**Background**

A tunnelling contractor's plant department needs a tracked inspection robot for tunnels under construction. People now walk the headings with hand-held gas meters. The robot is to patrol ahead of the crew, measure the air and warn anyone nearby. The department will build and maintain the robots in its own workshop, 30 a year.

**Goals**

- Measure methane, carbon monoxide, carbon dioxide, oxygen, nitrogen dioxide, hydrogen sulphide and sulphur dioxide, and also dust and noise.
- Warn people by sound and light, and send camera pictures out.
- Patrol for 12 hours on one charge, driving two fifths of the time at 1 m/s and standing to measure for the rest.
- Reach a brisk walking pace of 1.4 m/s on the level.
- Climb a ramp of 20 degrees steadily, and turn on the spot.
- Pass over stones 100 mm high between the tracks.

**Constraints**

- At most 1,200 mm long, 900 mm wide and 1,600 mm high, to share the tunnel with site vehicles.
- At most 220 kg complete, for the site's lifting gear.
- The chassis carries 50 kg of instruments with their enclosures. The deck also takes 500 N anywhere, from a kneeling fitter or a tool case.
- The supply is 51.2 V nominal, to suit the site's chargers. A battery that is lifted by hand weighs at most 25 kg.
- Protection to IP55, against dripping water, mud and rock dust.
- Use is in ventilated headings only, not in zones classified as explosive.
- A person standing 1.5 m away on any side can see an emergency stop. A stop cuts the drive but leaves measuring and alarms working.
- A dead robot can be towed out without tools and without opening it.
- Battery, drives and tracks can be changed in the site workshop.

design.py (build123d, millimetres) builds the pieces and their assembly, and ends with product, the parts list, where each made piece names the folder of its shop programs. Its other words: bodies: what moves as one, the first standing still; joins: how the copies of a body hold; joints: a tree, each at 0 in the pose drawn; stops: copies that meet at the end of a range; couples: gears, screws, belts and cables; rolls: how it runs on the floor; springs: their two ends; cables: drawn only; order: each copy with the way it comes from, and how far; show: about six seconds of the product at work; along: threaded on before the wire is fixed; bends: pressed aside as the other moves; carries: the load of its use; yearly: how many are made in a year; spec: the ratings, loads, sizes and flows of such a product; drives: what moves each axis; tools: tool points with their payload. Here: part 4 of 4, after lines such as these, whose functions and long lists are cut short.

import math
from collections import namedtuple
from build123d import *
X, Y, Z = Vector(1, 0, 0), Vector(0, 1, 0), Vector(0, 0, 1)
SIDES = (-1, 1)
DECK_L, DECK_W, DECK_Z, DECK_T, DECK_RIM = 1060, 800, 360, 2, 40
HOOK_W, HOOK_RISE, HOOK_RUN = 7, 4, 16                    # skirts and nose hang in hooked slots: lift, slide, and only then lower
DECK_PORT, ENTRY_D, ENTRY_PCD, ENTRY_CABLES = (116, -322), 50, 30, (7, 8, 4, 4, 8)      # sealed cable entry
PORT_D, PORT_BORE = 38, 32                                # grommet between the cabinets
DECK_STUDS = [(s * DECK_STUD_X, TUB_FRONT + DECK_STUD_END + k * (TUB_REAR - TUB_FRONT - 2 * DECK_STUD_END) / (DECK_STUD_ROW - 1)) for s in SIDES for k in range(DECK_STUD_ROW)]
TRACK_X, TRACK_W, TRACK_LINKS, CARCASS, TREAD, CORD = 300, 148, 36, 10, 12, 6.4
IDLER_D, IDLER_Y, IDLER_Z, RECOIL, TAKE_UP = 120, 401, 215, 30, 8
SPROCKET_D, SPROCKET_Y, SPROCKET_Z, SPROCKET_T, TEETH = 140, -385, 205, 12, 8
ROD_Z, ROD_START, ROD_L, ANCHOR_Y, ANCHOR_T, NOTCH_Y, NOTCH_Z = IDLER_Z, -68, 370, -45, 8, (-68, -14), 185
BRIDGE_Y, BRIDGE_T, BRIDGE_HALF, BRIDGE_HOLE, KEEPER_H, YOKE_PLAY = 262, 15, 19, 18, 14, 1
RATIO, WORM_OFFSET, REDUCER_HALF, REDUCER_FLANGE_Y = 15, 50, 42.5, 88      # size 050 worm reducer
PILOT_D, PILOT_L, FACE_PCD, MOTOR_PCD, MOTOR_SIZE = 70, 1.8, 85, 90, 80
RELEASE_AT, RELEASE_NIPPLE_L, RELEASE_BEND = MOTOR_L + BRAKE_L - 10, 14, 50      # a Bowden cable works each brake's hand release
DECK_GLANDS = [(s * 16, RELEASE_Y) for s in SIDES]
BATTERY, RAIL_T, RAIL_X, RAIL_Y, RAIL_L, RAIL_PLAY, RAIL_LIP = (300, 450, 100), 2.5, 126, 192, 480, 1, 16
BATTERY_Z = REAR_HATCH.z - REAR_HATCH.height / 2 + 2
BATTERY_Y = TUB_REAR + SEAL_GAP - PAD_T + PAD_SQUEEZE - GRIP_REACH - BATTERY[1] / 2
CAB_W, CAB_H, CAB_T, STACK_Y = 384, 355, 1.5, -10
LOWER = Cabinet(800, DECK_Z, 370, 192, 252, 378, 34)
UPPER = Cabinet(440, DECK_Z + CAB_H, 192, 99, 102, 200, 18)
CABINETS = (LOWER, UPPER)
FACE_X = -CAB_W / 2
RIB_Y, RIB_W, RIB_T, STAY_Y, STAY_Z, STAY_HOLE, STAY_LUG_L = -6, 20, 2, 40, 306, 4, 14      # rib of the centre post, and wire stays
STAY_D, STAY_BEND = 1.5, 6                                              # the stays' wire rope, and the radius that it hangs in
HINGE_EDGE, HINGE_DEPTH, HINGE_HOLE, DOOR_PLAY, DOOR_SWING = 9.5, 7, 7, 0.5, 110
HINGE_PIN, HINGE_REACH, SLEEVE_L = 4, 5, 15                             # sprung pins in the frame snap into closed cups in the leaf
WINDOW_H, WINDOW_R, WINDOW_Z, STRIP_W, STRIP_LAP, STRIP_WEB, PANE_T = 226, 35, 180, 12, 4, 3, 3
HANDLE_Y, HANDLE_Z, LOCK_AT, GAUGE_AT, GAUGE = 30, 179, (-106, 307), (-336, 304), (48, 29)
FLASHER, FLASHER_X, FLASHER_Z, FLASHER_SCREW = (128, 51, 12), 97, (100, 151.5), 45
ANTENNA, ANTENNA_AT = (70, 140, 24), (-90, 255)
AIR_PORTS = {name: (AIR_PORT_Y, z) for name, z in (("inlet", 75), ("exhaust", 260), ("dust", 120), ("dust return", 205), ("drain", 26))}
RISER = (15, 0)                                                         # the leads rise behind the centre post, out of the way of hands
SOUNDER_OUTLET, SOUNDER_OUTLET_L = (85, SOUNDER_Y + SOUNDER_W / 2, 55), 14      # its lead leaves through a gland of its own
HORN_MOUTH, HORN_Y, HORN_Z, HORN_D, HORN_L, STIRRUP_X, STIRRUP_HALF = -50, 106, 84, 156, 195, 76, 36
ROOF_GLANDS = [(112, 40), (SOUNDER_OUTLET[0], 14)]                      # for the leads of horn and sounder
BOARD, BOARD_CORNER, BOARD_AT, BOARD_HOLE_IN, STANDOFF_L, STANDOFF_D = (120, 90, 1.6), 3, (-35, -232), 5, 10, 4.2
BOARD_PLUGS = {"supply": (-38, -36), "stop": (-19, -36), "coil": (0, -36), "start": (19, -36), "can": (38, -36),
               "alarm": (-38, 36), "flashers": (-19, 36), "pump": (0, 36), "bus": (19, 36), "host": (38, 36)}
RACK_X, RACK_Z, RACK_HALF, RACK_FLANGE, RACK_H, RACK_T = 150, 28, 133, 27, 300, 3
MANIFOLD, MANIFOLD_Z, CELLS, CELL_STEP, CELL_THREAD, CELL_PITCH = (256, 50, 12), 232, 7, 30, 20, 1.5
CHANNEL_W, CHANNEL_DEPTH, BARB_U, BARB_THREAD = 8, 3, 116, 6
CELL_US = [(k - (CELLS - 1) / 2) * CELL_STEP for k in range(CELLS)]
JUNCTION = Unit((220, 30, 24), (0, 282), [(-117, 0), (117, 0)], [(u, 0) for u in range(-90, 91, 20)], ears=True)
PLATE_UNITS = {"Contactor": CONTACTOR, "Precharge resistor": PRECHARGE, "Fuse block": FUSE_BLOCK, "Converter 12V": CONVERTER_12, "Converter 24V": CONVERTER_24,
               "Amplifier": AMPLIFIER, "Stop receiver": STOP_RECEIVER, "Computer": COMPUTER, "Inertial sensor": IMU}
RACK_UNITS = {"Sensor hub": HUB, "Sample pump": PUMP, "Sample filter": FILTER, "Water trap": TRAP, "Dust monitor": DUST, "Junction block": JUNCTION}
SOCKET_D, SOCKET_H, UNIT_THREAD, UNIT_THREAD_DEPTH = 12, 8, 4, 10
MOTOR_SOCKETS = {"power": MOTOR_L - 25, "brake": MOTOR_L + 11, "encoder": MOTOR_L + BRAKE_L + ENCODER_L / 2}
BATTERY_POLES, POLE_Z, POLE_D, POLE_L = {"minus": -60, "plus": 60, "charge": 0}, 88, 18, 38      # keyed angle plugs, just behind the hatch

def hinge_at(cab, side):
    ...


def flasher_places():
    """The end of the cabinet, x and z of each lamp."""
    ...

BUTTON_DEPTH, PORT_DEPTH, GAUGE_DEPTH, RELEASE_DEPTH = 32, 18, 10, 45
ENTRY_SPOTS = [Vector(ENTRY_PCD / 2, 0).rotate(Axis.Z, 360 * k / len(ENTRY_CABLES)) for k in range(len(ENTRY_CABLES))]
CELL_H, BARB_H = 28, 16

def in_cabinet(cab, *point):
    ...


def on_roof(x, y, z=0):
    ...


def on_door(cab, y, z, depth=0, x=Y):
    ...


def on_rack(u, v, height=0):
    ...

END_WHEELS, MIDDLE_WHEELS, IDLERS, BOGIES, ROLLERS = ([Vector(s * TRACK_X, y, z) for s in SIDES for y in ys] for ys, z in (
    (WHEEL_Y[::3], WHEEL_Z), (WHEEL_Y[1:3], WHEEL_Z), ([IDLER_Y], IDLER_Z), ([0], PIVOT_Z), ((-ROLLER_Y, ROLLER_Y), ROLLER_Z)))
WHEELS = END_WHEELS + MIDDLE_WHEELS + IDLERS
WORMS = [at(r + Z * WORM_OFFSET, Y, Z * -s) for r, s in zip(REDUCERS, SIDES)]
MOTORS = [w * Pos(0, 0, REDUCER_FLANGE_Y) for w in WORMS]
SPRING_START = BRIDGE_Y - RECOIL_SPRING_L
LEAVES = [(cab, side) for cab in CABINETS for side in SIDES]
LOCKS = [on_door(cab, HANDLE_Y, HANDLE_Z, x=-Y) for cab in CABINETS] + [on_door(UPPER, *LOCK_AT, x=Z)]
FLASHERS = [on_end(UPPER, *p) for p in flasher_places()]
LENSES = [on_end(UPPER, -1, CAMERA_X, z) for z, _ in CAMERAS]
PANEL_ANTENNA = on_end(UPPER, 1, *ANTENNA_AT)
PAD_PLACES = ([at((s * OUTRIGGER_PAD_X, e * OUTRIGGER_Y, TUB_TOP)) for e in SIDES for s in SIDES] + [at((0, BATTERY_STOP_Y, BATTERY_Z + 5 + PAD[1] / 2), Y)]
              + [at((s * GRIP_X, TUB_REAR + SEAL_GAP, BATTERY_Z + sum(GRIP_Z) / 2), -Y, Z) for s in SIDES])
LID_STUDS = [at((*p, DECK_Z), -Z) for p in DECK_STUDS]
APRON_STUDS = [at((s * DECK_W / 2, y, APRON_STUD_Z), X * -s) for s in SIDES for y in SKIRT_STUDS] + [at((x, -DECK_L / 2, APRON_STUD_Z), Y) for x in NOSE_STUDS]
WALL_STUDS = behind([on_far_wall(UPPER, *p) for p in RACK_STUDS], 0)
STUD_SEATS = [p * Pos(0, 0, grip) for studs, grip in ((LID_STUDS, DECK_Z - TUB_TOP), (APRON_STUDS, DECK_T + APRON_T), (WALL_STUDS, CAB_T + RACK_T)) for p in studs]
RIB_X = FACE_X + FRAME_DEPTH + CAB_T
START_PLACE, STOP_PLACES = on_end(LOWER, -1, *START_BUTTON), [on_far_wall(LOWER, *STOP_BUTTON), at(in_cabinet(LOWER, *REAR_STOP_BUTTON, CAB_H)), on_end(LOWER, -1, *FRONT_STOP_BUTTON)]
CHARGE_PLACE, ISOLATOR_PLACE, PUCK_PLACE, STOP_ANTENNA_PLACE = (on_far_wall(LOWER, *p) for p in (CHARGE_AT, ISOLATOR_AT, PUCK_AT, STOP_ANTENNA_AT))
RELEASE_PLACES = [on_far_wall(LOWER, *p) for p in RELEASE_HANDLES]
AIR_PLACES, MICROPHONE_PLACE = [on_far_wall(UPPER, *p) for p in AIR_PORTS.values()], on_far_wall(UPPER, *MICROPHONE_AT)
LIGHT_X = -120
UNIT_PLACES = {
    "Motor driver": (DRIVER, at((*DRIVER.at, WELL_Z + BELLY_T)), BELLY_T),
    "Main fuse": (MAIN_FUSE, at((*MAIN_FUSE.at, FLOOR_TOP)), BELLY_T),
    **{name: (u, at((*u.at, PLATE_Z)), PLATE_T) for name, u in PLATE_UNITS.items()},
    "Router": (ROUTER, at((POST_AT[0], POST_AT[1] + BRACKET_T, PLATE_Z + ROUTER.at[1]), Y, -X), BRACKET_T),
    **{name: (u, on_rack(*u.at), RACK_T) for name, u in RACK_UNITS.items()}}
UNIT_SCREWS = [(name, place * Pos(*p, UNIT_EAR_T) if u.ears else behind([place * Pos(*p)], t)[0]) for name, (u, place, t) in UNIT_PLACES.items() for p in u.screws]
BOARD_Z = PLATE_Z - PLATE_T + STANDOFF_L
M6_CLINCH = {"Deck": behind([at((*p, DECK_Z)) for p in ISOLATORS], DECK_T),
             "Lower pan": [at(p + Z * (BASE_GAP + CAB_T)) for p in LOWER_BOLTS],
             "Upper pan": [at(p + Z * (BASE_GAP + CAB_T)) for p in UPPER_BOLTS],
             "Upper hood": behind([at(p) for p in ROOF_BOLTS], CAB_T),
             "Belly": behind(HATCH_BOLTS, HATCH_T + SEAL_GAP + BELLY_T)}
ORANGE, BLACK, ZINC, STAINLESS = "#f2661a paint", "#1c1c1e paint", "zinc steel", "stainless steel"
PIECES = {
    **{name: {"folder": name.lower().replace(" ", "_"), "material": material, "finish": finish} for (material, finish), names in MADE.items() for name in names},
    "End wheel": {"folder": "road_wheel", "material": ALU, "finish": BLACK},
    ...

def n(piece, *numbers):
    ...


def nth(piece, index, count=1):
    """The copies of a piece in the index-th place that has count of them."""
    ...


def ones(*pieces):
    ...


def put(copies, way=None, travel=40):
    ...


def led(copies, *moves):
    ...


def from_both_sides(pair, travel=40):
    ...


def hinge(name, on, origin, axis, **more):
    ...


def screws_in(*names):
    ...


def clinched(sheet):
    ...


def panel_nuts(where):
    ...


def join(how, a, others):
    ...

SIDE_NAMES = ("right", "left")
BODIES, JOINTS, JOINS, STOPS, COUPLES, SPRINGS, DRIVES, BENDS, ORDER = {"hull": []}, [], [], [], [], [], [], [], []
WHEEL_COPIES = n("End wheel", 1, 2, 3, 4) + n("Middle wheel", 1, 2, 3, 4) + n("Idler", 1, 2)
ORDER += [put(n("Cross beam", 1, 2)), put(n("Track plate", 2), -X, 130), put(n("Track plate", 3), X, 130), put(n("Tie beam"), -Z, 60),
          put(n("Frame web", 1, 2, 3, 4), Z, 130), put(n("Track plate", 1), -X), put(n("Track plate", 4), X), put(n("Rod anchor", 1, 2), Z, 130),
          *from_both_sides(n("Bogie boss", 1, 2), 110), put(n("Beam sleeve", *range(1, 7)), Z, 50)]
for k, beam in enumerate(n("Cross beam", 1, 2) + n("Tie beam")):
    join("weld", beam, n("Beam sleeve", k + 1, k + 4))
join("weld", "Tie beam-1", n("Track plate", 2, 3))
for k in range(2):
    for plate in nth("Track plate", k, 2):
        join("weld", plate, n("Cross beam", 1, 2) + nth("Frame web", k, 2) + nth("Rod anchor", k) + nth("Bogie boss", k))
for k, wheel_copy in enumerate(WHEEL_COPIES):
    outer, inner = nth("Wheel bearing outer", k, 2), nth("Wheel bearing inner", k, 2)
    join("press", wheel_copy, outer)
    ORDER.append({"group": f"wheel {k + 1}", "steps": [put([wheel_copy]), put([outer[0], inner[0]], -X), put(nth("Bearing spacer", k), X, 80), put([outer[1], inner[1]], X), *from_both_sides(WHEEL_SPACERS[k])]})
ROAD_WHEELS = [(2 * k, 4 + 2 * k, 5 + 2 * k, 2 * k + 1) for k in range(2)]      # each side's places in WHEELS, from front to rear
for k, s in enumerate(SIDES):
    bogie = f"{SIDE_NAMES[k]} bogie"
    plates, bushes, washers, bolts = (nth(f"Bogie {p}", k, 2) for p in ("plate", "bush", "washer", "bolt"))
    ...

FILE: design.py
# Tensioners and return rollers
for k, s in enumerate(SIDES):
    side, w = SIDE_NAMES[k], WHEELS.index(IDLERS[k])
    yoke, idler = f"{side} tensioner", f"{side} idler"
    links, sliders, washers, nuts = nth("Yoke link", k, 2), nth("Idler slider", k, 2), nth("Washer M16", w, 2), nth("Nylock M16", k, 2)
    BODIES[yoke] = links + sliders + washers + nuts + nth("Yoke bridge", k) + nth("Idler axle", k) + nth("Bearing spacer", w) + nth("Wheel bearing inner", w, 2)
    BODIES[idler] = nth("Idler", k) + nth("Wheel bearing outer", w, 2)
    JOINTS += [{"name": yoke, "type": "slide", "on": "hull", "moves": yoke, "at": list(IDLERS[k]), "axis": list(-Y), "range": [0, RECOIL]}, hinge(idler, yoke, IDLERS[k], X)]
    STOPS += [{"joint": yoke, "at": 0, "between": nth("Yoke bridge", k) + n("Nylock M16", 5 + k)}, {"joint": yoke, "at": RECOIL, "between": [sliders[0], nth("Track plate", k, 2)[0]]}]
    SPRINGS.append({"copy": f"Recoil spring-{k + 1}", "from": ["hull", [s * TRACK_X, SPRING_START, ROD_Z]], "to": [yoke, [s * TRACK_X, BRIDGE_Y, ROD_Z]]})
    join("weld", f"Yoke bridge-{k + 1}", links)
    ORDER += [put([f"@wheel {w + 1}"], Y, 110), *from_both_sides(sliders), {"group": yoke, "steps": [put(nth("Yoke bridge", k)), *from_both_sides(links)]},
              {"group": f"{side} rod", "steps": [put(nth("Tension rod", k)), put(n("Nut M16", 17 + k), -Y, 130), put(n("Lock nut M16", 17 + k), -Y, 120), put(n("Lock nut M16", 19 + k), -Y, 50),
                                                 put(n("Washer M16", 21 + k), Y, 280), put(nth("Recoil spring", k), Y, 280), put([f"@{yoke}"], Y, 70), put(n("Nylock M16", 5 + k), Y)]},
              led([f"@{side} rod"], Y * 34, Z * 110), put(n("Lock nut M16", 21 + k), -Y),
              put(nth("Idler axle", k), X * s, 180), *from_both_sides(washers), *from_both_sides(nuts)]
    for j, end in enumerate(("front", "rear")):
        roller, r = f"{side} {end} roller", 2 * k + j
        BODIES[roller] = nth("Return roller", r)
        JOINTS.append(hinge(roller, "hull", ROLLERS[r], X))
        ORDER += [put(nth("Return roller", r), Z, 70), put(nth("Roller pin", r), X * s, 125), put(nth("Pin clip", r), Z)]

# Tub: seam welds all round, the outriggers' too
RIM_RINGS, PADS = n("Lid stop ring", *range(1, len(DECK_STUDS) + 1)), n("Rubber pad", *range(1, len(PAD_PLACES) + 1))
join("weld", "Belly-1", n("Tub side", 1, 2) + n("Tub rim") + n("Battery rail", 1, 2) + n("Battery stop"))
join("weld", "Tub rim-1", RIM_RINGS)
join("glue", "Deck gasket-1", n("Deck"))
join("glue", "Battery stop-1", PADS[4:5])
join("glue", "Tub hatch-1", PADS[5:])
for k in range(2):
    join("weld", f"Tub side-{k + 1}", n("Tub rim") + n("Outrigger", 1, 2) + nth("Torque pin", k))
    join("glue", f"Outrigger-{k + 1}", PADS[2 * k:2 * k + 2])
ORDER += [{"group": "rim", "steps": [put(n("Tub rim")), put(RIM_RINGS, Z)]},
          {"group": "tub", "steps": [put(n("Belly")), put(clinched("Belly")[:4], Y), put(clinched("Belly")[4:], -Y), put(n("Battery rail", 1, 2) + n("Battery stop"), Z, 170),
                                     *from_both_sides(n("Tub side", 1, 2)), *from_both_sides(n("Torque pin", 1, 2)), put(n("Outrigger", 1, 2), Z), put(["@rim"], Z)]},
          put(["@tub"], Z, 230), put(n("Tub bolt", *range(1, 7)), -Z, 70), put(n("Tub nut", *range(1, 7)), Z, 180),
          put(PADS[:4], Z), led(PADS[4:5], Y * 10, Z * 160), put(n("Drain valve"), Z, 230)]

# Track drives: 3.2 N m (7.7 peak) x 15 x 0.82 is 39 N m (94 peak); on a pitch radius of 76.4 the two pull 1020 N (2460 peak) at up to 1.6 m/s.
# Motor, reducer and torque arm are joined on the bench. They go in and out through the front hatch as one, and only the circlip holds them.
# The end bolts, the bogies' bolts and the screws of sprockets, housings and torque arms are set in thread locker, which is left out
for k, s in enumerate(SIDES):
    side, out = SIDE_NAMES[k], X * s
    sprocket, rotor = f"{side} sprocket", f"{side} rotor"
    one = {p: f"{p}-{k + 1}" for p in PIECES}
    outer, inner, keys = nth("Shaft bearing outer", k, 2), nth("Shaft bearing inner", k, 2), nth("Shaft key", k, 2)
    BODIES[sprocket] = [one[p] for p in ("Sprocket", "Sprocket hub", "Drive shaft", "Shaft spacer", "End washer", "End bolt", "Reducer output", "Shaft circlip")] + inner + keys + nth("Sprocket screw", k, 4)
    BODIES[rotor] = [one["Motor rotor"], one["Reducer worm"], one["Worm set screw"]]
    JOINTS += [hinge(sprocket, "hull", (s * TRACK_X, SPROCKET_Y, SPROCKET_Z), X), hinge(rotor, "hull", WORMS[k].position, Y)]
    COUPLES += [{"follows": rotor, "drive": sprocket, "ratio": RATIO, "between": [one["Reducer worm"], one["Reducer output"]], "unit": True}]
    COUPLES += [{"follows": follower, "drive": sprocket, "between": [copy, one["Sprocket"]], "belt": one["Track"]}
                for follower, copy in [(f"{side} idler", one["Idler"])] + [(f"{side} wheel {j + 1}", WHEEL_COPIES[w]) for j, w in enumerate(ROAD_WHEELS[k])]]
    DRIVES.append({"joint": sprocket, "by": [one["Motor stator"], one["Motor rotor"]], "rated": 39, "peak": 94, "speed": 1200, "brake": True})
    join("press", one["Drive shaft"], inner)
    join("press", one["Seal cover"], [one["Shaft seal"]])
    join("snap", one["Shaft circlip"], [one["Drive shaft"]])
    ORDER += [put([one["Bearing housing"]], out, 160), put(nth("Housing screw", k, 4), -out, 60),
              {"group": f"{side} shaft", "steps": [put([one["Drive shaft"]]), put([outer[0], inner[0]], out, 110), put([one["Shaft spacer"], one["Ring spacer"]], out, 90), put([outer[1], inner[1]], out, 80), put(keys, Z)]},
              put([f"@{side} shaft"], out, 260),
              {"group": f"{side} cover", "steps": [put([one["Seal cover"]]), put([one["Shaft seal"]], -out)]}, put([f"@{side} cover"], out, 120), put(nth("Cover screw", k, 4), out, 140),
              put([one["Sprocket hub"]], out, 120), put([one["Sprocket"]], out, 100), put(nth("Sprocket screw", k, 4), out, 100), put([one["End washer"]], out, 80), put([one["End bolt"]], out, 100),
              {"group": f"{side} gearmotor", "steps": [put([one[p] for p in ("Reducer case", "Reducer output", "Reducer worm")]),
                                                       put([one[p] for p in ("Motor stator", "Motor rotor", "Motor brake", "Motor encoder")], Y), put(nth("Motor screw", k, 4), Y, 220),
                                                       put([one["Worm set screw"]], -out, 50), put([one["Torque arm"], one["Torque arm bush"]], out), put(nth("Torque arm screw", k, 4), out)]},
              led([f"@{side} gearmotor"], out * -108, Z * 15, Y * -460), led([one["Shaft circlip"]], out * -20, Y * -170)]

# Power parts, deck and electronics
STUDS = nth("Deck stud", 0, len(LID_STUDS + APRON_STUDS))
STUD_WASHERS, STUD_NUTS = (nth(piece, 0, len(STUD_SEATS)) for piece in ("Stud washer", "Stud nut"))
STUD_WAYS = [(slice(0, 10), -Z), (slice(10, 12), X), (slice(12, 14), -X), (slice(14, 16), Y)]      # under the deck, in both side rims, in the front rim
join("press", "Deck-1", STUDS)
join("snap", "Cable entry-1", n("Deck"))
for sheet in M6_CLINCH:
    join("press", f"{sheet}-1", clinched(sheet))
join("press", "Electronics plate-1", clinched("Electronics plate") + n("Board standoff", *range(1, 7)))
ORDER += [led(n("Motor driver"), Z * 22, Y * -240), led(n("Main fuse"), Z * 45, X * -70, Y * -15, Z * 140), put(screws_in("Motor driver", "Main fuse"), -Z, 70),
          {"group": "electronics", "steps": [put(n("Electronics plate")), put(clinched("Electronics plate") + n("Board standoff", *range(1, 7)), -Z), put(ones(*PLATE_UNITS), Z), put(screws_in(*PLATE_UNITS), Z, 90),
                                             put(n("Router post"), Z, 80), put(n("Unit screw", len(UNIT_SCREWS) + 1, len(UNIT_SCREWS) + 2), Z, 150), put(n("Router"), Z, 110), put(screws_in("Router"), -Y, 150),
                                             put(n("Control board"), Z, 150), put(n("Board screw", *range(1, 7)), Z, 150)]},
          {"group": "bare deck", "steps": [put(n("Deck")), put(clinched("Deck"), -Z, 50), *(put(STUDS[some], -way) for some, way in STUD_WAYS)]}]


# Cabinets: TIG corner welds, ground flush. Each is finished on the bench, where its open floor gives a way in
def hang_doors(c, cab, tier):
    """The leaves are glazed first, and go in with the sprung pins held back."""
    steps = []
    for j, (side, end) in enumerate(zip(SIDES, ("front", "rear"))):
        k, name, leaf = 2 * c + j, f"{tier.lower()} {end} door", f"{tier} {end} door-1"
        glazing, cups, welded = [f"{tier} pane-{j + 1}", f"{tier} glazing strip-{j + 1}"], nth("Sill cup", k) + nth("Header cup", k), nth("Stay lug", k) + nth("Door rib", k)
        liner, lock = f"{tier} door liner-{j + 1}", {(0, 1): 1, (1, 1): 2, (1, 0): 3}.get((c, j))
        BODIES[name] = [leaf, liner] + glazing + welded + cups + (n("Lock body", lock) + n("Panel nut M16", lock) if lock else n("Battery gauge"))
        first = {f"{tier.lower()} handle": 90, **({} if side > 0 else {f"{tier.lower()} rear door": 90}), **({"key lock": 90} if lock == 3 else {})}
        JOINTS.append(hinge(name, "hull", in_cabinet(cab, *hinge_at(cab, side), WINDOW_Z), Z * -side, range=[0, DOOR_SWING], after=first))      # the wire stay ends the swing
        join("weld", leaf, welded)
        join("weld", liner, [leaf] + nth("Door rib", k))
        join("glue", leaf, cups)
        bench = [put([f"@bare {name}"]), put(cups[:1], -Z), put(cups[1:], Z), put(glazing[:1], -X), {"put": glazing[1:], "in_place": "wound"}]      # the strip is laced in round the pane
        steps.append({**put([f"@{name}"], -X, 50), "aside": {pin: list(Z * (e * (HINGE_REACH + 0.2))) for pin, e in zip(nth("Hinge pin", k, 2), SIDES)}})
        if lock:
            turner, mover = (f"{tier.lower()} handle", f"Door handle-{lock}") if lock < 3 else ("key lock", "Lock plug-1")
            BODIES[turner] = [mover] + n("Latch cam", lock) + n("Cam screw", lock)
            JOINTS.append(hinge(turner, name, LOCKS[lock - 1].position, X, range=[0, 90], holds_by=[mover, f"Lock body-{lock}"]))
            bench += [put(n("Lock body", lock) + [mover], -X), put(n("Panel nut M16", lock), X)]
            steps += [led(n(part, lock), X * 80, Z * -400) for part in ("Latch cam", "Cam screw")]
        else:
            join("glue", "Battery gauge-1", [leaf])
            bench.insert(1, led(n("Battery gauge"), X * 3, Vector(0, 40, -15), X * 30))
        ORDER.extend([{"group": f"bare {name}", "steps": [put([leaf]), put(welded, X), put([liner], X)]}, {"group": name, "steps": bench}])
    return steps


def build_cabinet(c, cab, tier, fittings, in_hood=(), in_pan=()):
    hood_, pan_, face, frame, seal, gasket = ones(*(f"{tier} {p}" for p in ("hood", "pan", "face", "door frame", "door seal", "base gasket")))
    bosses = nth("Hinge boss", c, 4)
    sleeves, pins, rings = nth("Hinge sleeve", c, 4), nth("Hinge pin", c, 4), n("Base stop ring", *(range(1, 13), range(13, 17))[c])
    join("weld", pan_, rings)
    join("weld", hood_, [pan_, face])
    join("weld", face, [pan_, frame])
    join("weld", frame, nth("Post rib", c) + bosses)
    join("glue", frame, [seal] + sleeves)
    for boss, sleeve in zip(bosses, sleeves):
        join("glue", boss, [sleeve])
    join("glue", hood_, nth("Light strip", c))
    join("glue", pan_, [gasket])
    ORDER.extend([{"group": f"{tier} face", "steps": [put([face]), put([frame], X), put(nth("Post rib", c), X), put(bosses[::2], -Z), put(bosses[1::2], Z)]},
                  {"group": f"{tier} pan", "steps": [put([pan_]), put(clinched(f"{tier} pan"), Z), *in_pan]},
                  {"group": f"{tier} shell", "steps": [put([hood_]), *in_hood, put([f"@{tier} pan"], -Z, 380), put([f"@{tier} face"], -X, 60), put(rings, -Z)]}])
    doors = hang_doors(c, cab, tier)
    ORDER.append({"group": f"{tier.lower()} cabinet", "steps": [
        put([f"@{tier} shell"]), put([gasket], -Z), *(led(list(pair), Z * (e * -18), X * -30) for pair, e in zip(zip(sleeves, pins), SIDES * 2)),
        put([seal], -X), put(nth("Light strip", c), -Z, 380), *fittings, *doors]})


# Every screw, nut, plug and hose of the analyser faces a doorway
WALL_STUD_COPIES = nth("Rack stud", 0, len(WALL_STUDS))
join("press", "Upper pan-1", WALL_STUD_COPIES)
join("press", "Analyser rack-1", clinched("Analyser rack"))
join("glue", "Manifold lid-1", n("Manifold base"))      # solvent cement
ORDER.append({"group": "analyser", "steps": [
    put(n("Analyser rack")), put(clinched("Analyser rack"), X, 60), put(n("Manifold base"), -X), put(n("Manifold lid"), -X), put(n("Manifold screw", 1, 2, 3, 4), -X),
    put(n("Gas cell", *range(1, CELLS + 1)) + n("Hose barb", 1, 2), -X), put(ones(*RACK_UNITS), -X, 70), put(screws_in(*RACK_UNITS), -X, 70)]})

build_cabinet(0, LOWER, "Lower", [
    put(n("Start button") + n("Stop button", 3), -Y), led(n("Panel nut M22", 1, 6), Y * 80, Z * -400),
    put(ones("Stop button", "Charge socket", "Isolator switch", "Puck antenna", "Stop antenna") + n("Release handle", 1, 2), X, 60), led(n("Panel nut M22", 2, 3, 4) + panel_nuts("lower wall"), X * -80, Z * -400),
    put(n("Stop button", 2) + n("Riser grommet"), Z), led(n("Panel nut M22", 5), Z * -50, Y * -60, Z * -350)])
build_cabinet(1, UPPER, "Upper", [
    put(nth("Air port", 0, len(AIR_PORTS)) + n("Microphone"), X), led(panel_nuts("air ports"), X * -60, Y * -40, Z * -400), led(panel_nuts("microphone"), X * -60, Y * 40, Z * -400),
    put(n("Roof gland", 1, 2), Z), put(panel_nuts("roof"), -Z, 400),
    put(ones("Day camera", "Day camera glass"), -Y, 70), put(ones("Thermal camera", "Thermal camera window"), -Y, 70), led(n("Camera nut", 1, 2), Y * 80, Z * -400),
    put(n("Red flasher", 1) + n("Blue flasher", 1), -Y), put(n("Red flasher", 2) + n("Blue flasher", 2) + n("Panel antenna"), Y),
    led(n("Wall screw", 1, 2, 3, 4), Y * 60, Z * -400), led(n("Wall screw", *range(5, 11)), Y * -60, Z * -400),
    led(["@analyser"], X * -45, Z * -400), put(STUD_WASHERS[len(STUDS):], -X, 400), put(STUD_NUTS[len(STUDS):], -X, 400)],
    in_hood=[put(clinched("Upper hood"), -Z, 380)], in_pan=[put(WALL_STUD_COPIES, X)])
JOINTS.sort(key=lambda j: j["on"] != "hull")

# The cabinets are stacked and set on the deck on the bench, so that a straight driver reaches the screws of their floors from below
ORDER += [{"group": "stack", "steps": [put(["@lower cabinet"]), put(["@upper cabinet"], Z), put(n("Cabinet screw", 13, 14, 15, 16), -Z, 380)]},
          {"group": "deck", "steps": [put(["@bare deck"]), put(n("Deck gasket"), -Z, 60), put(n("Cable entry") + n("Deck gland", 1, 2), Z), put(panel_nuts("deck"), -Z, 60),
                                      put(n("Plate mount", *range(1, 7)), Z), put(["@electronics"], Z),
                                      put(n("Plate screw", *range(1, 7)), Z, 80), put(["@stack"], Z, 200), put(n("Cabinet screw", *range(1, 13)), -Z, 60)]},
          put(["@deck"], Z, 220), put(STUD_WASHERS[:10], -Z), put(STUD_NUTS[:10], -Z),
          put(ones("Sounder bracket", "Horn stirrup"), Z), put(n("Cabinet screw", 17, 18, 19, 20), Z, 210),
          put(ones("Sounder", "Sounder knob", "Sounder button", "Beacon base", "Beacon lens") + n("Sounder case screw", 1, 2, 3, 4), Z, 210), put(n("Sounder screw", 1, 2, 3, 4), X, 70),
          put(n("Horn"), Z, 100), put(n("Horn screw", 1), -Y, 25), put(n("Horn screw", 2), Y),
          *({"put": [track], "in_place": "wound"} for track in n("Track", 1, 2)),      # an endless belt, worked on from the side with the idler drawn in
          put(n("Battery"), Y, 620)]

# Hatches, skirts and nose plate
for k, (end, hatch, gasket) in enumerate(zip(SIDES, ones("Drive hatch", "Tub hatch"), ones("Drive hatch gasket", "Hatch gasket"))):
    rings = n("Lid stop ring", *(len(DECK_STUDS) + 4 * k + j for j in (1, 2, 3, 4)))
    join("weld", hatch, rings)
    join("glue", hatch, [gasket])
    ORDER += [{"group": f"bare hatch {k + 1}", "steps": [put([hatch]), put(rings, Y * -end)]},
              {"group": f"hatch {k + 1}", "steps": [put([f"@bare hatch {k + 1}"]), put([gasket] + PADS[5:] * (end > 0), Y * -end)]},
              led([f"@hatch {k + 1}"], Y * (end * 20), Z * -30, Y * (end * 100)), put(nth("Lid screw", k, 4), Y * end)]
for plate, slide, (some, way) in zip(n("Skirt", 1, 2) + n("Nose plate"), (Y, -Y, -X), STUD_WAYS[1:]):
    ORDER += [led([plate], Z * HOOK_RISE, slide * HOOK_RUN, Z * -60), put(STUD_WASHERS[some], way, 25), put(STUD_NUTS[some], way, 25)]


def lead(d, finish, *corners, ends_on="hull", radius=None):
    """A cable along straight runs between the corners, bent at four diameters if no radius is given."""
    points = [Vector(*p) for p in corners]
    points = points[:1] + [b for a, b in zip(points, points[1:]) if a != b]
    ways = [(b - a).normalized() for a, b in zip(points, points[1:])]
    through = [(points[0], ways[0])]
    for p, a, b in zip(points[1:], ways, ways[1:]):
        cut = (radius or 4 * d) * math.tan(math.acos(min(a.dot(b), 1)) / 2)
        through += [(q, w) for q, w in ((p - a * cut, a), (p + b * cut, b)) if (q - through[-1][0]).dot(w) > 1]
    if (points[-1] - through[-1][0]).dot(ways[-1]) < 1:
        through.pop()
    return {"d": d, "finish": finish, "through": [["hull", list(p), list(w)] for p, w in through] + [[ends_on, list(points[-1]), list(ways[-1])]]}


def socket(name, k):
    u, place, _ = UNIT_PLACES[name]
    return (place * Pos(*u.sockets[k], u.size[2] + SOCKET_H)).position


def plug(name):
    return Vector(BOARD_AT[0] + BOARD_PLUGS[name][0], BOARD_AT[1] + BOARD_PLUGS[name][1], BOARD_Z + BOARD[2])


def pole(name, way):
    """Where the lead leaves the battery's angle plug."""
    return Vector(BATTERY_POLES[name], BATTERY_Y + BATTERY[1] / 2 + POLE_L - POLE_D / 2, BATTERY_Z + POLE_Z) + way * (POLE_D / 2)


def back_of(place, depth):
    return (place * Pos(0, 0, -depth)).position


def level(p, z):
    return Vector(p.X, p.Y, z)


def abreast(p, x):
    return Vector(x, p.Y, p.Z)


def hop(a, b, z):
    return a, level(a, z), level(b, z), b


def loop(a, b, x):
    return a, abreast(a, x), abreast(b, x), b


def through_deck(k, below, above):
    spot = Vector(*DECK_PORT) + ENTRY_SPOTS[k]
    return level(spot, below), level(spot, above)


def rising(p, z):
    return p, level(p, z)


def up_riser(k, height):
    """From under the lower cabinet's roof to a height in the upper cabinet."""
    spot = in_cabinet(UPPER, *RISER, 0) + Vector(PORT_BORE / 2 - 4, 0).rotate(Axis.Z, 45 * k)
    return level(spot, UPPER.z - 50 - 7 * k), level(spot, UPPER.z + height)


def riser(a, k, height):
    return a, level(a, up_riser(k, height)[0].Z), *up_riser(k, height)


def up(*point):
    return in_cabinet(UPPER, *point)


def from_junction(k, x):
    return socket("Junction block", k), abreast(socket("Junction block", k), x)


def into(p, way, run):
    return p - way * run, p


# Rails: 51.2 V, 100 A from the battery through the 100 A fuse, the isolator and the contactor to the dual driver (16 mm2). Both motors at their peak and the
#   electronics take 101 A for seconds, rated running 49 A. 51.2 V, 5 A from the isolator through the fuse block to the converters and the gauge;
#   24 V, 5 A and 12 V, 8 A from the converters. The charge lead passes the 25 A fuse and ends at the battery's protection board.
# All other leads have two or more cores and keyed plugs.
# The resistor across the contactor charges the driver's capacitors from the moment the isolator is on; its 6 W at most can't lift a brake or turn a motor.
# Motors (20 A rated, 48 A peak, 4 x 6 mm2), brakes and encoders: each by its own cable to the driver. The brakes close when the driver loses its supply.
# Stop loop: the three buttons and the radio stop lie in series, in two channels of one four-core lead. One channel feeds the contactor's coil, the other the driver's
#   enable input through the CAN lead; sensing and alarms stay on. The radio stop's transmitter is worn by the operator, and is left out.
# A brake that is released by hand opens its switch, which the driver reads through the brake's cable; it then does not drive.
# The contactor holds itself by its auxiliary contact, so only the start button brings it back; the board reads that contact, and so finds a welded contactor.
# Control board, 12 V: start button, coil, CAN to the driver, sounder, flashers, pump, RS-485 and 12 V to the junction block, RS-485 to the computer.
# Junction block: gas transmitter with its seven cells, dust monitor, microphone, flashers, upper light.
# Computer, 24 V: both cameras, inertial sensor, router, amplifier. The amplifier drives the horn; the router feeds both antennas.
RED, DARK, GREY, YELLOW, HOSE = "red rubber", "black rubber", "grey rubber", "yellow rubber", "white plastic"
ISOLATOR_BACK, CHARGE_BACK, RUN_Z = back_of(ISOLATOR_PLACE, BUTTON_DEPTH), back_of(CHARGE_PLACE, BUTTON_DEPTH), 312      # leads run under the outriggers
fuses, contacts = ([socket(name, k) for k in range(len(UNIT_PLACES[name][0].sockets))] for name in ("Main fuse", "Contactor"))
plus, minus, charge = pole("plus", X), pole("minus", -X), pole("charge", Z)
CABLES = [
    lead(8, RED, plus, level(fuses[0], plus.Z), fuses[0]),
    lead(8, RED, *rising(fuses[1], RUN_Z), (fuses[1].X, -200, RUN_Z), *through_deck(1, RUN_Z, ISOLATOR_BACK.Z), ISOLATOR_BACK + Y * 7),
    lead(8, RED, *rising(contacts[1], ISOLATOR_BACK.Z), abreast(ISOLATOR_BACK - Y * 7, contacts[1].X), ISOLATOR_BACK - Y * 7),
    lead(8, RED, *rising(socket("Motor driver", 7), RUN_Z), *through_deck(4, RUN_Z, 510), *rising(contacts[0], 510)[::-1]),
    lead(8, DARK, minus, abreast(minus, -fuses[0].X), (-fuses[0].X, -200, RUN_Z), *rising(socket("Motor driver", 6), RUN_Z)[::-1]),
    lead(7, DARK, *hop(charge, fuses[2], 338)),
    lead(7, DARK, *rising(fuses[3], RUN_Z), (fuses[3].X, -220, RUN_Z), *through_deck(0, RUN_Z, CHARGE_BACK.Z), CHARGE_BACK),
    *(lead(3, RED, *hop(contacts[3 + k], socket("Precharge resistor", k), 464)) for k in range(2)),
    lead(5, RED, *into(ISOLATOR_BACK + Z * 7, X, 60)[::-1], *rising(socket("Fuse block", 0), ISOLATOR_BACK.Z + 7)[::-1]),
    *(lead(4, finish, *rising(a, below), *through_deck(k, below, above), *rising(b, above)[::-1]) for finish, a, b, k, below, above in (
        (DARK, socket("Motor driver", 9), socket("Fuse block", 4), 2, 334, 484), (GREY, socket("Motor driver", 8), plug("can"), 3, 326, 440))),
    lead(4, GREY, *hop(contacts[2], plug("coil"), 474))]
for k, s in enumerate(SIDES):
    power, brake, encoder = ((MOTORS[k] * Pos(0, MOTOR_SIZE / 2 + SOCKET_H, z)).position for z in MOTOR_SOCKETS.values())
    ends = [socket("Motor driver", j) for j in ((1, 0, 2), (4, 5, 3))[k]]
    nipple, handle = (MOTORS[k] * Pos(0, MOTOR_SIZE / 2 + RELEASE_NIPPLE_L, RELEASE_AT)).position, back_of(RELEASE_PLACES[k], RELEASE_DEPTH)
    CABLES += [lead(10, "orange rubber", power, abreast(power, ends[0].X), level(ends[0], power.Z), ends[0]),
               *(lead(5, finish, p, *hop(abreast(p, ends[1].X), end, z)) for p, end, z, finish in ((brake, ends[1], 297, DARK), (encoder, ends[2], 304, GREY))),
               lead(5, "black plastic", nipple, (*DECK_GLANDS[k], nipple.Z), (*DECK_GLANDS[k], handle.Z), handle, radius=RELEASE_BEND)]
router = [socket("Router", k) for k in range(4)]

lights = [in_cabinet(cab, LIGHT_X, -100, CAB_H - CAB_T - 10) for cab in CABINETS]
gauge, start = back_of(on_door(LOWER, GAUGE_AT[0] + GAUGE[0] / 3, GAUGE_AT[1]), GAUGE_DEPTH), back_of(START_PLACE, BUTTON_DEPTH)
stops, (puck, stop_antenna) = [back_of(p, BUTTON_DEPTH) for p in STOP_PLACES], (back_of(p, PORT_DEPTH) for p in (PUCK_PLACE, STOP_ANTENNA_PLACE))
CABLES += [
    lead(5, RED, *hop(socket("Fuse block", 2), socket("Converter 12V", 0), 448)),
    lead(5, RED, *hop(socket("Fuse block", 3), socket("Converter 24V", 0), 458)),
    lead(3, DARK, socket("Fuse block", 1), level(socket("Fuse block", 1), 560), (-90, gauge.Y, 560), abreast(gauge, -90), gauge, ends_on="lower front door"),
    lead(5, RED, *hop(socket("Converter 12V", 1), plug("supply"), 468)),
    lead(4, RED, socket("Converter 12V", 2), level(socket("Converter 12V", 2), router[2].Z), router[2] + Y * 30, router[2]),
    lead(3, DARK, *hop(socket("Converter 12V", 3), lights[0], 670)),
    lead(5, RED, *hop(socket("Converter 24V", 2), socket("Computer", 4), 475)),
    lead(4, RED, *hop(socket("Converter 24V", 4), socket("Amplifier", 0), 452)),
    lead(3, GREY, *hop(socket("Computer", 3), socket("Amplifier", 1), 464)),
    lead(3, GREY, *hop(socket("Computer", 2), socket("Inertial sensor", 0), 462)),
    lead(4, GREY, *hop(socket("Computer", 0), plug("host"), 484)),
    lead(4, "blue rubber", *rising(socket("Computer", 1), router[3].Z), router[3]),
    lead(4, DARK, *hop(plug("start"), start + Y * 40, 520), start),
    lead(5, YELLOW, *rising(plug("stop"), stops[2].Z), stops[2]),
    lead(5, YELLOW, stops[2] + X * 7, stops[2] + X * 7 + Y * 70, *into(stops[0], X, 60)),
    lead(5, YELLOW, *into(stops[0] + Z * 7, X, 25)[::-1], (stops[0].X - 25, stops[1].Y, stops[0].Z + 7), *rising(stops[1] + X * 5, stops[0].Z + 7)[::-1]),
    lead(5, YELLOW, *hop(stops[1] - X * 5, socket("Stop receiver", 2), 500)),
    lead(4, RED, *hop(socket("Converter 12V", 4), socket("Stop receiver", 0), 486)),
    lead(4, DARK, *rising(socket("Stop receiver", 1), 560), *rising(stop_antenna - X * 30, 560)[::-1], stop_antenna),
    lead(4, DARK, router[0], router[0] + Y * 40, (110, puck.Y, router[0].Z), *into(puck, X, 64)),
    lead(4, DARK, router[1], *riser(router[1] + Y * 25, 1, 322), up(ANTENNA_AT[0], UPPER.length / 2 - SOCKET_H - 20, 322), *into(back_of(PANEL_ANTENNA, SOCKET_H), Y, 20)),
    lead(4, DARK, *riser(plug("alarm"), 4, 326), up(*ROOF_GLANDS[1], 326), on_roof(*ROOF_GLANDS[1], SOUNDER_OUTLET[2]), on_roof(*SOUNDER_OUTLET) + Y * SOUNDER_OUTLET_L),
    lead(4, DARK, *riser(socket("Amplifier", 2), 3, 326), up(*ROOF_GLANDS[0], 326), on_roof(*ROOF_GLANDS[0], 45), on_roof(HORN_MOUTH + HORN_L + 25, HORN_Y, 45),
         *into(on_roof(HORN_MOUTH + HORN_L, HORN_Y, HORN_Z), -X, 25)),
    lead(4, DARK, *riser(plug("pump"), 7, 32), *rising(socket("Sample pump", 0) - X * 18, UPPER.z + 32)[::-1], socket("Sample pump", 0)),
    lead(4, DARK, *riser(plug("flashers"), 5, RACK_Z + JUNCTION.at[1]), *from_junction(4, 80)[::-1]),
    lead(5, GREY, *riser(plug("bus"), 6, RACK_Z + JUNCTION.at[1]), socket("Junction block", 5)),
    *(lead(4, GREY, *riser(socket("Computer", 5 + k), spot, z), *rising(back_of(LENSES[k], 78), UPPER.z + z)[::-1], back_of(LENSES[k], 60)) for k, (spot, z) in enumerate(((2, 290), (0, 22))))]
for (end, x, z), place, k, turn_x, drop_x in zip(flasher_places(), FLASHERS, (7, 8, 1, 0), (84, 92, 72, 97), (-72, -97, 72, 97)):      # along the end walls
    first, wall = from_junction(k, turn_x), end * (UPPER.length / 2 - SOCKET_H - (19 if z == FLASHER_Z[0] else 13))
    top = RACK_Z + JUNCTION.at[1]
    CABLES.append(lead(3, DARK, *first, up(turn_x, wall, top), up(drop_x, wall, top), up(drop_x, wall, z), up(x, wall, z), back_of(place, SOCKET_H)))
ports = {name: back_of(p, PORT_DEPTH) for name, p in zip(AIR_PORTS, AIR_PLACES)}
barbs = [on_rack(-s * BARB_U, MANIFOLD_Z, 2 * MANIFOLD[2] + BARB_H).position for s in SIDES]
CABLES += [
    lead(4, GREY, *loop(socket("Junction block", 2), socket("Dust monitor", 1), 64)),
    lead(4, GREY, *loop(socket("Junction block", 6), socket("Sensor hub", CELLS), 64)),
    lead(3, DARK, socket("Junction block", 3), *hop(from_junction(3, -30)[1], lights[1], UPPER.z + RACK_Z + JUNCTION.at[1])),
    lead(3, GREY, *loop(socket("Junction block", 9), back_of(MICROPHONE_PLACE, PORT_DEPTH), 104)),
    *(lead(3, GREY, *loop(on_rack(u, MANIFOLD_Z, 2 * MANIFOLD[2] + CELL_H).position, socket("Sensor hub", k), 82)) for k, u in enumerate(CELL_US)),
    # Sample line: inlet, water trap, filter, pump, manifold, exhaust; the dust monitor has its own inlet and return.
    # Suction keeps the trap's drain shut; whenever the pump rests it empties through a falling hose to the outside.
    lead(6, HOSE, *loop(ports["inlet"], socket("Water trap", 0), 55)),
    *(lead(6, HOSE, *loop(a, b, 74)) for a, b in (
        (socket("Water trap", 1), socket("Sample filter", 0)), (socket("Sample filter", 1), socket("Sample pump", 2)), (socket("Sample pump", 1), barbs[0]), (barbs[1], ports["exhaust"]),
        (socket("Water trap", 2), ports["drain"]), (ports["dust"], socket("Dust monitor", 0)), (socket("Dust monitor", 2), ports["dust return"])))]
# Wire stays: each hangs in a loop behind its leaf's stile, and is crimped to the length that the open door needs.
for (cab, side), name in zip(LEAVES, (f"{tier} {end} door" for tier in ("lower", "upper") for end in ("front", "rear"))):
    anchor, lug = in_cabinet(cab, RIB_X + RIB_W - 7, RIB_Y + RIB_T * (side - 1) / 2, STAY_Z), in_cabinet(cab, FACE_X + CAB_T + STAY_LUG_L, side * STAY_Y, STAY_Z)
    pivot, turn = in_cabinet(cab, *hinge_at(cab, side), STAY_Z), in_cabinet(cab, RIB_X + RIB_W - 7, side * STAY_Y / 2, STAY_Z)
    taut = (pivot + (lug - pivot).rotate(Axis.Z, -side * DOOR_SWING) - anchor).length
    level_runs = abs(lug.X - anchor.X) + abs(lug.Y - anchor.Y) - (8 - 2 * math.pi) * STAY_BEND
    CABLES.append(lead(STAY_D, STAINLESS, anchor, *hop(turn, abreast(lug, turn.X), turn.Z - (taut - level_runs) / 2), lug, ends_on=name, radius=STAY_BEND))

product = {
    "name": "Tracked tunnel inspection robot",
    "yearly": 30,
    "pieces": PIECES,
    "bodies": BODIES,
    "joins": JOINS,
    "joints": JOINTS,
    "stops": STOPS,
    "couples": COUPLES,
    "springs": SPRINGS,
    "bends": BENDS,
    "drives": DRIVES,
    "rolls": {"along": [0, -1, 0], "wheels": [[f"{side} sprocket", f"Sprocket-{k + 1}"] for k, side in enumerate(SIDE_NAMES)]},
    "tools": [{"on": "Deck-1", "at": [0, STACK_Y, DECK_Z], "payload_kg": 50}],
    "carries": [{"on": ["Deck-1"], "newtons": 500}],
    "cables": CABLES,
    "order": ORDER,
    "show": [{"light": True, "seconds": 0.5},
             {"move": {"roll": 900}, "seconds": 3, "steady": True},
             {"move": {"lower handle": 90, "upper handle": 90, "key lock": 90}, "seconds": 0.5},
             {"move": {"lower rear door": 100, "upper rear door": 100}, "seconds": 1},
             {"move": {"lower front door": 100, "upper front door": 100}, "seconds": 1}],
    # A patrol stands at 70 W and drives two fifths of the time, at 1 m/s with 270 W more: 178 W, or 2.1 of the battery's 2.56 kWh in 12 hours.
    "spec": {"size": [DECK_W, DECK_L, 1406], "grams": 175000, "volts": 51.2, "ip": 55, "run_hours": 12,
             "flows": [{"of": "air", "bar": 0.05, "in": list(barbs[0] + X * 2), "out": list(barbs[1] + X * 2), "bore": 2}]}}
